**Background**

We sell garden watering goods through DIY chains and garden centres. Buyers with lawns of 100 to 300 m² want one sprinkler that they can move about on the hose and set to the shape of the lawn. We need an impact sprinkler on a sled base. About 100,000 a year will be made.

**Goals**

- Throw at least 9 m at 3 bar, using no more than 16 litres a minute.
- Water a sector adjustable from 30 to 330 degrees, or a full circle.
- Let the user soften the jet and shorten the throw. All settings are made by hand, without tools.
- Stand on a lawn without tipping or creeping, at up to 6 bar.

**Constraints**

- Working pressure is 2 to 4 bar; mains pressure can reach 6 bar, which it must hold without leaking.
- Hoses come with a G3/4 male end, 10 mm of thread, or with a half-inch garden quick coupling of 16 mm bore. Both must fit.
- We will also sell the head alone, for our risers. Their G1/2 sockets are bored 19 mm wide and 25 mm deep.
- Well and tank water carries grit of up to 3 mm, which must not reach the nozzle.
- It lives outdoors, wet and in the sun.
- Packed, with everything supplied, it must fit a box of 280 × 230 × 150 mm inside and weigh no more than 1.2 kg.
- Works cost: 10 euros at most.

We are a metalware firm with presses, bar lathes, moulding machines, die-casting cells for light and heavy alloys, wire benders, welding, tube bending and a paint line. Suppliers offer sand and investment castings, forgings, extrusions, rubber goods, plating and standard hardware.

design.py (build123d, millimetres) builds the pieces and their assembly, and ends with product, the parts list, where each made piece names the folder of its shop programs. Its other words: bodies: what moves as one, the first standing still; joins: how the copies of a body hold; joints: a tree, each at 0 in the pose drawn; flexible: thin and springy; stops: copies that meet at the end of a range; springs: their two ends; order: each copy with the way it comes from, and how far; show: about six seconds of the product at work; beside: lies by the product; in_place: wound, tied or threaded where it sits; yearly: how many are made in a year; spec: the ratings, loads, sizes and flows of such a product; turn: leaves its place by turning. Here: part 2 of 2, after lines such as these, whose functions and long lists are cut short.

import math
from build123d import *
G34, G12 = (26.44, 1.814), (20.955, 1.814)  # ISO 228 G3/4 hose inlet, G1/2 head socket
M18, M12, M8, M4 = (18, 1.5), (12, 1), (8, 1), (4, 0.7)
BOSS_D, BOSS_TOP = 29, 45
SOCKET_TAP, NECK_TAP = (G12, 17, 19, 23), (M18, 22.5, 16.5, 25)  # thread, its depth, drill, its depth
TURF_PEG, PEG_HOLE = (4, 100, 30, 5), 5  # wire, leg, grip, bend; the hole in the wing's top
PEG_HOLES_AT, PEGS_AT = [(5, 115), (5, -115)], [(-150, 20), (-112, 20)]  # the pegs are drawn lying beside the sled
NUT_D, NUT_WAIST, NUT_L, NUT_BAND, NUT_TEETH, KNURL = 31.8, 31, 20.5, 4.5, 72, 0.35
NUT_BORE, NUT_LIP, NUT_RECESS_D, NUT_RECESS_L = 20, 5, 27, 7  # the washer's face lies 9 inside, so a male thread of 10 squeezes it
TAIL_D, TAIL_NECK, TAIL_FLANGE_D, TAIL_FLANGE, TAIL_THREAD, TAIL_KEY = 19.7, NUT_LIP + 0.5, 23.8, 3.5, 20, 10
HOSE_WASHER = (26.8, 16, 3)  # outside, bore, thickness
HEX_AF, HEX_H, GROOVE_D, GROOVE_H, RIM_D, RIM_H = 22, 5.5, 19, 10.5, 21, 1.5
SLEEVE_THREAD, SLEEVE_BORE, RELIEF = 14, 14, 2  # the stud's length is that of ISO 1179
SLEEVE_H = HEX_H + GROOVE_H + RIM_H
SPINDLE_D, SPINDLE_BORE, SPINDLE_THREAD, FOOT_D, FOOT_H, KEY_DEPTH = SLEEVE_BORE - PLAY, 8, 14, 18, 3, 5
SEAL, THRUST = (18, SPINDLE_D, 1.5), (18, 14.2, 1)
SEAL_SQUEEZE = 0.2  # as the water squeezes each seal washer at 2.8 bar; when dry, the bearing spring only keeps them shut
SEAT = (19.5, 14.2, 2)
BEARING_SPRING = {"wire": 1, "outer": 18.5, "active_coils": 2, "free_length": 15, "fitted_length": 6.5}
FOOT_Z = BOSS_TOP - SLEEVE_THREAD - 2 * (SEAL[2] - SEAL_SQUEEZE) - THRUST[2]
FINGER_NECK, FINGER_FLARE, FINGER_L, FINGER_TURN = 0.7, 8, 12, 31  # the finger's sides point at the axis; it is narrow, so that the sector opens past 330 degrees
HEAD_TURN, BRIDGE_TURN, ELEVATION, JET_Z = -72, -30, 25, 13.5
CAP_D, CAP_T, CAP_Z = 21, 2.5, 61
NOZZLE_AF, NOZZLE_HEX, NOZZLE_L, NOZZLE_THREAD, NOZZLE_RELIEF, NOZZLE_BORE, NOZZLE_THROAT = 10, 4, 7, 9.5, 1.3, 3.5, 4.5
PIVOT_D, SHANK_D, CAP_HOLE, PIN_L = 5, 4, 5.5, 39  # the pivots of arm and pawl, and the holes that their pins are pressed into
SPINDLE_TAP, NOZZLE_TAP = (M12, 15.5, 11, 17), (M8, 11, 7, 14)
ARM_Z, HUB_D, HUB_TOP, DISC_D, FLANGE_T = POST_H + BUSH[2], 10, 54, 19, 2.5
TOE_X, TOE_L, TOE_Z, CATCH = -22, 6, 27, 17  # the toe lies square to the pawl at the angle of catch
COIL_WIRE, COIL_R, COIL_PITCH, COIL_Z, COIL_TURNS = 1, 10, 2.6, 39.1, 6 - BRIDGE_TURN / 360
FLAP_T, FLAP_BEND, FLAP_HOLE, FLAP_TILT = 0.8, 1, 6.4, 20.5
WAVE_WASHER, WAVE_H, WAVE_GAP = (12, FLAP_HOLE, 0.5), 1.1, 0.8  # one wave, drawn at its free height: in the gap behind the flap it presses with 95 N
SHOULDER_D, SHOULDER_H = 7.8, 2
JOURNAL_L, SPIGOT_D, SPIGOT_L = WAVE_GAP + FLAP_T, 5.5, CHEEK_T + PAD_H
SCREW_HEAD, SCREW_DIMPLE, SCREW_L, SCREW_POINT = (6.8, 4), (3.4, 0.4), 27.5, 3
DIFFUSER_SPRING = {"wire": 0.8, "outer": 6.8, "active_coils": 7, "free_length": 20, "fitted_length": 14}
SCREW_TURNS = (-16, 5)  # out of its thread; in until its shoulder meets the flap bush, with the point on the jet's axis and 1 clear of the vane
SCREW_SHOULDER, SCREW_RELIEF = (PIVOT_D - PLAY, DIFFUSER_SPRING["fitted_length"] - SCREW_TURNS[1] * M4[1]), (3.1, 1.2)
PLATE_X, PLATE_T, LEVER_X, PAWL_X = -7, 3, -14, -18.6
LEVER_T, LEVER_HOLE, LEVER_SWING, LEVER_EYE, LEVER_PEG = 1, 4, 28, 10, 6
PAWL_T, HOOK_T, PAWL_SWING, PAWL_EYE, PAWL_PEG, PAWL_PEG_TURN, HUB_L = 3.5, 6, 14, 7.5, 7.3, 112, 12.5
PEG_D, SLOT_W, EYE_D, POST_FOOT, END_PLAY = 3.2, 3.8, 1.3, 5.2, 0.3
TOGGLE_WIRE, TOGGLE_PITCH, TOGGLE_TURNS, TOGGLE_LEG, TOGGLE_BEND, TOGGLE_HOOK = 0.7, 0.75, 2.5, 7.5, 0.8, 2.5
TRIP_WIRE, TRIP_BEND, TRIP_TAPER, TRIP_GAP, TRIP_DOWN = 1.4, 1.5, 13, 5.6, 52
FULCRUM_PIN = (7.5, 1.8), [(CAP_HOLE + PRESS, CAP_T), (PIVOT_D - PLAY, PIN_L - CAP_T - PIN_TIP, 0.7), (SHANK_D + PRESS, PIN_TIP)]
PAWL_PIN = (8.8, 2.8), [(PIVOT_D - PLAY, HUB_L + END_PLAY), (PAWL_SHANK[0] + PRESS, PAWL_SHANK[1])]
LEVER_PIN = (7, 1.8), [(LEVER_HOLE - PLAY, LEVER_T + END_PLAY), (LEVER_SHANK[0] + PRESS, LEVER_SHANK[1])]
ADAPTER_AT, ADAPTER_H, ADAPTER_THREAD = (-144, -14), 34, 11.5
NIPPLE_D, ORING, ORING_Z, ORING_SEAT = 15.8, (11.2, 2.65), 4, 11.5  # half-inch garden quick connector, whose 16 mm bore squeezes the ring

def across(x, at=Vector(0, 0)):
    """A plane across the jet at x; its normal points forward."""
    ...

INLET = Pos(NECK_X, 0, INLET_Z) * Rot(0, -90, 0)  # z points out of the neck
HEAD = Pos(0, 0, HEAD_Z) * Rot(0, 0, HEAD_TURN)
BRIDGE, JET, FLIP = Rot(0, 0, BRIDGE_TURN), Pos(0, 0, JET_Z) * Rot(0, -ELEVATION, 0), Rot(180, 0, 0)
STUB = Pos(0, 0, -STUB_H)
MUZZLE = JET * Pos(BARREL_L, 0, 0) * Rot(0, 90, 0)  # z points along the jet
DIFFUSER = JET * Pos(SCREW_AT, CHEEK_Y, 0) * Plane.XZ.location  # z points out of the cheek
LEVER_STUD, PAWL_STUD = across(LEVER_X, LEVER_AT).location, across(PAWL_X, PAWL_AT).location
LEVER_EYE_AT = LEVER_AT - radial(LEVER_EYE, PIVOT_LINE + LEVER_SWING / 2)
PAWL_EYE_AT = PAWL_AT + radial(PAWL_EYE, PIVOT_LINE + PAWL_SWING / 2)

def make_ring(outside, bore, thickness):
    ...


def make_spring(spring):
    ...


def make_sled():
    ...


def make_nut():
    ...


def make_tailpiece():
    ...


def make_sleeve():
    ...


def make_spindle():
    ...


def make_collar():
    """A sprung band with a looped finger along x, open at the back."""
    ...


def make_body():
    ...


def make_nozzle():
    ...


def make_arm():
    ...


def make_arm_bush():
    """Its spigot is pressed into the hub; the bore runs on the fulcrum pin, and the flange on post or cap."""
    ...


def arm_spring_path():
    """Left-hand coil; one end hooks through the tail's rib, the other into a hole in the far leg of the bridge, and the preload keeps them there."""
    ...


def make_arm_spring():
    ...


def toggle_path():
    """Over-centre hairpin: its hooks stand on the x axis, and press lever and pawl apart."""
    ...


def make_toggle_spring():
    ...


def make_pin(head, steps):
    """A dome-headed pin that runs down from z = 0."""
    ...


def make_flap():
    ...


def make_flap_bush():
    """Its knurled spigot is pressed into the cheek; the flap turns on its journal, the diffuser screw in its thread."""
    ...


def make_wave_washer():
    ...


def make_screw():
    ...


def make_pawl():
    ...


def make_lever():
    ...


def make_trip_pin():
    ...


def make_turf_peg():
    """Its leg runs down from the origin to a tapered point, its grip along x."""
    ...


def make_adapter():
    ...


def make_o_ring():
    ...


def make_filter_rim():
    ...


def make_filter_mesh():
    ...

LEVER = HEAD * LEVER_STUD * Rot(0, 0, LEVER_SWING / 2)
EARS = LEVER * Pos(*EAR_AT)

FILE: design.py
TOGGLE_MID = across((LEVER_X - LEVER_T + PAWL_X + TOGGLE_PITCH * TOGGLE_TURNS) / 2, (LEVER_EYE_AT + PAWL_EYE_AT) / 2)
TOGGLE = HEAD * Plane(TOGGLE_MID.origin, x_dir=(0, *tuple(LEVER_EYE_AT - PAWL_EYE_AT)[:2]), z_dir=(-1, 0, 0)).location
COIL = HEAD * Pos(0, 0, COIL_Z) * Rot(0, 0, 180)

FLAP = HEAD * DIFFUSER * Pos(0, 0, WAVE_GAP)
SPRING_SEAT = FLAP * Pos(0, 0, FLAP_T + SHOULDER_H)
SCREW = SPRING_SEAT * Pos(0, 0, DIFFUSER_SPRING["fitted_length"])
NUT = INLET * Pos(0, 0, TAIL_NECK - NUT_LIP)
FILTER_AT = Pos(*ADAPTER_AT, ADAPTER_H) * Rot(0, 0, -45)

if __name__ == "__main__":
    collar, bush, seal, peg = make_collar(), make_arm_bush(), make_ring(*SEAL), make_turf_peg()
    assembly = Compound(children=[
        Location() * make_sled(),  # Sled-1
        NUT * make_nut(),  # Swivel nut-1
        INLET * make_tailpiece(),  # Tailpiece-1
        INLET * Pos(0, 0, TAIL_NECK + TAIL_FLANGE) * make_ring(*HOSE_WASHER),  # Hose washer-1
        Pos(0, 0, BOSS_TOP) * make_sleeve(),  # Sleeve-1
        HEAD * STUB * make_spindle(),  # Spindle-1
        *[Pos(0, 0, FOOT_Z - SEAL_SQUEEZE / 2 + k * (SEAL[2] - SEAL_SQUEEZE + THRUST[2])) * seal for k in (0, 1)],  # Seal washer
        Pos(0, 0, FOOT_Z + SEAL[2] - SEAL_SQUEEZE) * make_ring(*THRUST),  # Thrust washer-1
        *[Pos(0, 0, BOSS_TOP + HEX_H + GROOVE_H * k) * Rot(0, 0, FINGER_TURN) * collar for k in (0.25, 0.75)],  # Stop collar
        Pos(0, 0, BOSS_TOP + SLEEVE_H) * make_ring(*SEAT),  # Spring seat-1
        Pos(0, 0, BOSS_TOP + SLEEVE_H + SEAT[2]) * make_spring(BEARING_SPRING),  # Bearing spring-1
        HEAD * make_body(),  # Body-1
        HEAD * MUZZLE * make_nozzle(),  # Nozzle-1
        HEAD * make_arm(),  # Arm-1
        *[HEAD * place * bush for place in (Pos(0, 0, ARM_Z) * FLIP, Pos(0, 0, HUB_TOP))],  # Arm bush
        COIL * make_arm_spring(),  # Arm spring-1
        HEAD * Pos(0, 0, CAP_Z) * make_pin(*FULCRUM_PIN),  # Fulcrum pin-1
        FLAP * Pos(0, 0, -(WAVE_GAP + WAVE_H) / 2) * make_wave_washer(),  # Wave washer-1
        FLAP * Rot(0, 0, FLAP_TILT - ELEVATION) * make_flap(),  # Flap-1
        HEAD * DIFFUSER * make_flap_bush(),  # Flap bush-1
        SPRING_SEAT * make_spring(DIFFUSER_SPRING),  # Diffuser spring-1
        SCREW * make_screw(),  # Diffuser screw-1
        HEAD * PAWL_STUD * make_pawl(),  # Pawl-1
        HEAD * PAWL_STUD * FLIP * Pos(0, 0, HUB_L + END_PLAY) * make_pin(*PAWL_PIN),  # Pawl pin-1
        LEVER * make_lever(),  # Trip lever-1
        LEVER * FLIP * Pos(0, 0, LEVER_T + END_PLAY) * make_pin(*LEVER_PIN),  # Lever pin-1
        TOGGLE * make_toggle_spring(),  # Over-centre spring-1
        EARS * Rot(TRIP_DOWN, 0, 0) * make_trip_pin(),  # Trip pin-1
        Pos(*ADAPTER_AT) * make_adapter(),  # Adapter-1
        Pos(*ADAPTER_AT, ORING_Z) * make_o_ring(),  # O-ring-1
        FILTER_AT * make_filter_rim(),  # Filter rim-1
        FILTER_AT * make_filter_mesh(),  # Filter mesh-1
        *[Pos(*at, TURF_PEG[0] / 2) * Rot(90, 0, 0) * peg for at in PEGS_AT],  # Turf peg
    ])


def point(place, *at):
    return [round(v, 3) for v in (place * Pos(*at)).position]


def way(place, *along):
    return [round(v, 5) for v in (place * Pos(*along)).position - place.position]


def made(name, material, finish, *threads, **more):
    """A piece of the shop's own; a thread is (size, male, place, length) and runs against the place's z."""
    listed = [{"d": d, "pitch": pitch, "male": male, "from": point(at, 0, 0, 0), "to": point(at, 0, 0, -length)} for (d, pitch), male, at, length in threads]
    return {name: {"folder": name.lower().replace(" ", "_").replace("-", "_"), "material": material, "finish": finish, **({"threads": listed} if listed else {}), **more}}


def hinge(name, on, place, swing=None, **more):
    return {"name": name, "type": "hinge", "on": on, "moves": name, "at": point(place, 0, 0, 0), "axis": way(place, 0, 0, 1), **({"range": swing} if swing else {}), **more}


def spring(copy, first, second, place, start, end):
    return {"copy": copy, "from": [first, point(place, *start)], "to": [second, point(place, *end)]}


def move(seconds, joints):
    return {"move": joints, "seconds": seconds}


def put(copy, direction, travel):
    return {"put": [copy], "from": direction, "travel": travel}


GOLD, BRASS, STEEL, SPRING_STEEL = ("zinc", "#9a8a30 paint"), ("brass C360", "brass"), ("stainless steel 304", "stainless steel"), ("stainless spring steel 301", "stainless steel")
RUBBER, FILTER_UNIT = ("rubber EPDM", "black rubber"), "hose filter washer 3/4 inch, EPDM rim with stainless mesh"
UP, DOWN, OUT, BACK, SIDE = [0, 0, 1], [0, 0, -1], [-1, 0, 0], way(HEAD, -1, 0, 0), way(HEAD, 0, -1, 0)
ARM_SWING, FLAP_SWING, TRIP_FOLD = 122, 287, (-65, 79)

product = {
    "name": "Impact sprinkler on a sled base",
    "yearly": 100000,

    "pieces": {
        **made("Sled", "zinc", "#1d3d3a paint", (G12, False, Pos(0, 0, BOSS_TOP), SOCKET_TAP[1]), (M18, False, INLET, NECK_TAP[1])),
        **made("Swivel nut", *BRASS, (G34, False, Pos(0, 0, NUT_L), NUT_L - NUT_LIP - NUT_RECESS_L)),
        **made("Tailpiece", *BRASS, (M18, True, Pos(0, 0, -RELIEF), TAIL_THREAD - RELIEF)),
        **made("Hose washer", *RUBBER),
        **made("Sleeve", *BRASS, (G12, True, Pos(0, 0, -RELIEF), SLEEVE_THREAD - RELIEF)),
        **made("Spindle", *BRASS, (M12, True, Pos(0, 0, SPINDLE_THREAD), SPINDLE_THREAD - RELIEF)),
        **made("Seal washer", *RUBBER),
        **made("Thrust washer", "PET", "white plastic"),
        **made("Stop collar", *SPRING_STEEL, flexible=True),
        **made("Spring seat", "PET", "light grey plastic"),
        **made("Bearing spring", *STEEL),
        **made("Body", *GOLD, (M12, False, STUB * FLIP, SPINDLE_TAP[1]), (M8, False, MUZZLE, NOZZLE_TAP[1])),
        **made("Nozzle", *BRASS, (M8, True, Pos(0, 0, -NOZZLE_RELIEF), NOZZLE_THREAD - NOZZLE_RELIEF)),
        **made("Arm", *GOLD),
        **made("Arm bush", "acetal (POM)", "black plastic"),
        **made("Arm spring", *SPRING_STEEL, flexible=True),
        **made("Fulcrum pin", *STEEL),
        **made("Flap", *STEEL),
        **made("Flap bush", *BRASS, (M4, False, Pos(0, 0, JOURNAL_L + SHOULDER_H), SHOULDER_H + JOURNAL_L + SPIGOT_L)),
        **made("Diffuser spring", *STEEL),
        **made("Diffuser screw", *STEEL, (M4, True, Pos(0, 0, -SCREW_SHOULDER[1] - SCREW_RELIEF[1]), SCREW_L - SCREW_POINT - SCREW_SHOULDER[1] - SCREW_RELIEF[1])),
        **made("Pawl", *GOLD),
        **made("Pawl pin", *STEEL),
        **made("Trip lever", *STEEL),
        **made("Lever pin", *STEEL),
        **made("Over-centre spring", *SPRING_STEEL),
        **made("Trip pin", *SPRING_STEEL, flexible=True),
        **made("Turf peg", *STEEL),
        **made("Adapter", "ASA", "black plastic"),
        "Wave washer": {"bought": "single-wave spring washer {1} x {0} x {2}, {3} high".format(*WAVE_WASHER, WAVE_H), "material": "stainless spring steel 301", "finish": "stainless steel", "flexible": True},
        "O-ring": {"bought": f"ORING {ORING[0]}x{ORING[1]}", "material": "rubber NBR", "finish": "black rubber"},
        "Filter rim": {"bought": FILTER_UNIT, "material": "rubber EPDM", "finish": "black rubber", "grams": 1},
        "Filter mesh": {"bought": FILTER_UNIT, "material": "stainless steel 304", "finish": "stainless steel", "grams": 0.3},
    },
    "bodies": {  # each spring spans two bodies, and the over-centre spring swings freely in its two eyes; listed with one body
        "frame": ["Sled-1"],
        "nut": ["Swivel nut-1"],
        "head": ["Body-1", "Spindle-1", "Seal washer-1", "Thrust washer-1", "Nozzle-1", "Fulcrum pin-1", "Arm spring-1", "Wave washer-1", "Flap bush-1", "Diffuser spring-1", "Pawl pin-1", "Lever pin-1"],
        "arm": ["Arm-1", "Arm bush-1", "Arm bush-2"], "pawl": ["Pawl-1"], "lever": ["Trip lever-1", "Over-centre spring-1"], "trip pin": ["Trip pin-1"], "flap": ["Flap-1"], "diffuser": ["Diffuser screw-1"],
        "lower collar": ["Stop collar-1"], "upper collar": ["Stop collar-2"],
    },
    "joins": [
        *[[copy, "Body-1", "press"] for copy in ("Fulcrum pin-1", "Pawl pin-1", "Lever pin-1", "Flap bush-1")],
        *[[copy, "Arm-1", "press"] for copy in ("Arm bush-1", "Arm bush-2")],
        # anaerobic thread sealant fills and locks the four threads that hold water
        *[[copy, "Sled-1", "glue"] for copy in ("Tailpiece-1", "Sleeve-1")],
        *[[copy, "Body-1", "glue"] for copy in ("Spindle-1", "Nozzle-1")],
        ["Filter rim-1", "Adapter-1", "rests"],
    ],
    "joints": [
        hinge("nut", "frame", NUT),
        hinge("head", "frame", HEAD, holds_by=["Thrust washer-1", "Seal washer-2"]),
        hinge("arm", "head", HEAD * Pos(0, 0, ARM_Z), [0, ARM_SWING]),
        hinge("pawl", "head", HEAD * PAWL_STUD, [-PAWL_SWING, 0]),
        hinge("lever", "head", LEVER, [-LEVER_SWING, 0]),
        hinge("trip pin", "lever", EARS * Rot(0, -90, 0), TRIP_FOLD, holds_by=["Trip pin-1", "Trip lever-1"]),
        hinge("flap", "head", FLAP, [0, FLAP_SWING], holds_by=["Wave washer-1", "Flap-1"]),
        hinge("diffuser", "head", HEAD * DIFFUSER * FLIP, [360 * n for n in SCREW_TURNS], type="screw", pitch=M4[1], comes_out=True),
        *[hinge(name, "frame", Pos(0, 0, BOSS_TOP + HEX_H + GROOVE_H * k), holds_by=[copy, "Sleeve-1"]) for name, copy, k in (("lower collar", "Stop collar-1", 0.25), ("upper collar", "Stop collar-2", 0.75))],
    ],
    "stops": [
        {"joint": "arm", "at": 0, "between": ["Arm-1", "Body-1"]},
        *[{"joint": "pawl", "at": at, "between": ["Pawl-1", "Body-1"]} for at in (0, -PAWL_SWING)],
        *[{"joint": "lever", "at": at, "between": ["Trip lever-1", "Body-1"]} for at in (0, -LEVER_SWING)],
        {"joint": "diffuser", "at": 360 * SCREW_TURNS[1], "between": ["Diffuser screw-1", "Flap bush-1"]},
    ],
    "springs": [
        spring("Bearing spring-1", "frame", "head", HEAD, (0, 0, -BEARING_SPRING["fitted_length"]), (0, 0, 0)),
        spring("Diffuser spring-1", "head", "diffuser", SPRING_SEAT, (0, 0, 0), (0, 0, DIFFUSER_SPRING["fitted_length"])),
        spring("Arm spring-1", "arm", "head", COIL, arm_spring_path() @ 0, arm_spring_path() @ 1),
        spring("Over-centre spring-1", "lever", "pawl", TOGGLE, toggle_path() @ 0, toggle_path() @ 1),
    ],

    "order": [
        {"put": ["Sled-1"]},
        put("Swivel nut-1", OUT, 20), put("Tailpiece-1", OUT, 35), put("Hose washer-1", OUT, 20),
        {"group": "head", "steps": [
            {"put": ["Body-1"]},
            put("Nozzle-1", way(HEAD * JET, 1, 0, 0), 15),
            {"group": "arm", "steps": [
                {"put": ["Arm-1"]},
                put("Arm spring-1", UP, 25) | {"turn": {"at": point(HEAD, 0, 0, 0), "axis": UP, "angle": 40}},  # the turn threads its foot through the rib
                put("Arm bush-1", DOWN, 15), put("Arm bush-2", UP, 15),
            ]},
            # the spring is held a quarter turn wound, so that its hook slides into the leg's hole as the arm goes in; it stays there while the arm turns home
            put("@arm", way(HEAD * BRIDGE, 0, 1, 0), 70) | {"turn": {"at": point(HEAD, 0, 0, 0), "axis": UP, "angle": 90 + BRIDGE_TURN}},
            put("Fulcrum pin-1", UP, PIN_L + 5),
            put("Trip lever-1", BACK, 45), put("Lever pin-1", BACK, 20), put("Over-centre spring-1", BACK, 20), put("Pawl-1", BACK, 25), put("Pawl pin-1", BACK, 25),
            {"put": ["Trip pin-1"], "in_place": "opened"},
            put("Wave washer-1", SIDE, 10), put("Flap-1", SIDE, 25), put("Flap bush-1", SIDE, 15), put("Diffuser spring-1", SIDE, 10), put("Diffuser screw-1", SIDE, SCREW_L + 5),
            put("Bearing spring-1", DOWN, 10), put("Spring seat-1", DOWN, 10),
            {"group": "sleeve", "steps": [{"put": ["Sleeve-1"]}, *[put(f"Stop collar-{n}", UP, 20) for n in (1, 2)]]},
            put("@sleeve", DOWN, 20),
            {"group": "spindle", "steps": [{"put": ["Spindle-1"]}, put("Seal washer-1", UP, 55), put("Thrust washer-1", UP, 55), put("Seal washer-2", UP, 55)]},
            put("@spindle", DOWN, 55),  # screwed tight against its shoulder
        ]},
        put("@head", UP, 25),
        {"put": ["Adapter-1"], "from": UP, "travel": 10}, put("O-ring-1", DOWN, 10), {"put": ["Filter rim-1", "Filter mesh-1"], "from": UP, "travel": 10},
        *[put(f"Turf peg-{n}", UP, 10) for n in (1, 2)],
    ],
    "show": [
        move(0.8, {"trip pin": TRIP_DOWN, "lower collar": 140, "diffuser": 720}),  # the sector is set
        *[step for head in ({"head": -14}, {"head": -28}, {"head": -42}, {"head": -56, "lever": -9}, {"head": -70, "lever": -19})
          for step in (move(0.25, {"arm": 90}), move(0.2, {"arm": 0}), move(0.1, head))],  # slow blows forward
        move(0.25, {"arm": 90}), move(0.1, {"lever": -LEVER_SWING, "pawl": -PAWL_SWING}),  # the trip snaps over while the arm is out
        move(0.08, {"arm": 64}), move(0.08, {"arm": 48, "pawl": -3}), move(0.1, {"arm": CATCH}), move(0.08, {"arm": 0, "pawl": -PAWL_SWING}),  # the arm rides back over the pawl
        *[step for head in range(-62, -25, 8) for step in (move(0.08, {"arm": CATCH}), move(0.08, {"head": head}), move(0.08, {"arm": 0}))],  # quick blows on the pawl drive it back
        move(0.8, {"flap": 165}),
    ],
    "beside": ["Adapter-1", "Turf peg-1", "Turf peg-2"],
    "spec": {
        "use": "garden, outdoor, wet", "grams": 1080,
        "mates": [["Swivel nut-1", "G3/4"], ["Sleeve-1", "G1/2"]],
        "flows": [{"of": "water", "bar": 6, "in": point(INLET, 0, 0, TAIL_NECK + TAIL_FLANGE - 1), "out": point(HEAD * MUZZLE, 0, 0, NOZZLE_L - 1), "bore": 3.2}],
        "loads": [{"in": "Sled-1", "bar": 6}, {"in": "Body-1", "bar": 6}, {"on": "Nozzle-1", "newtons": 11, "way": way(HEAD * JET, -1, 0, 0)}],
    },
}
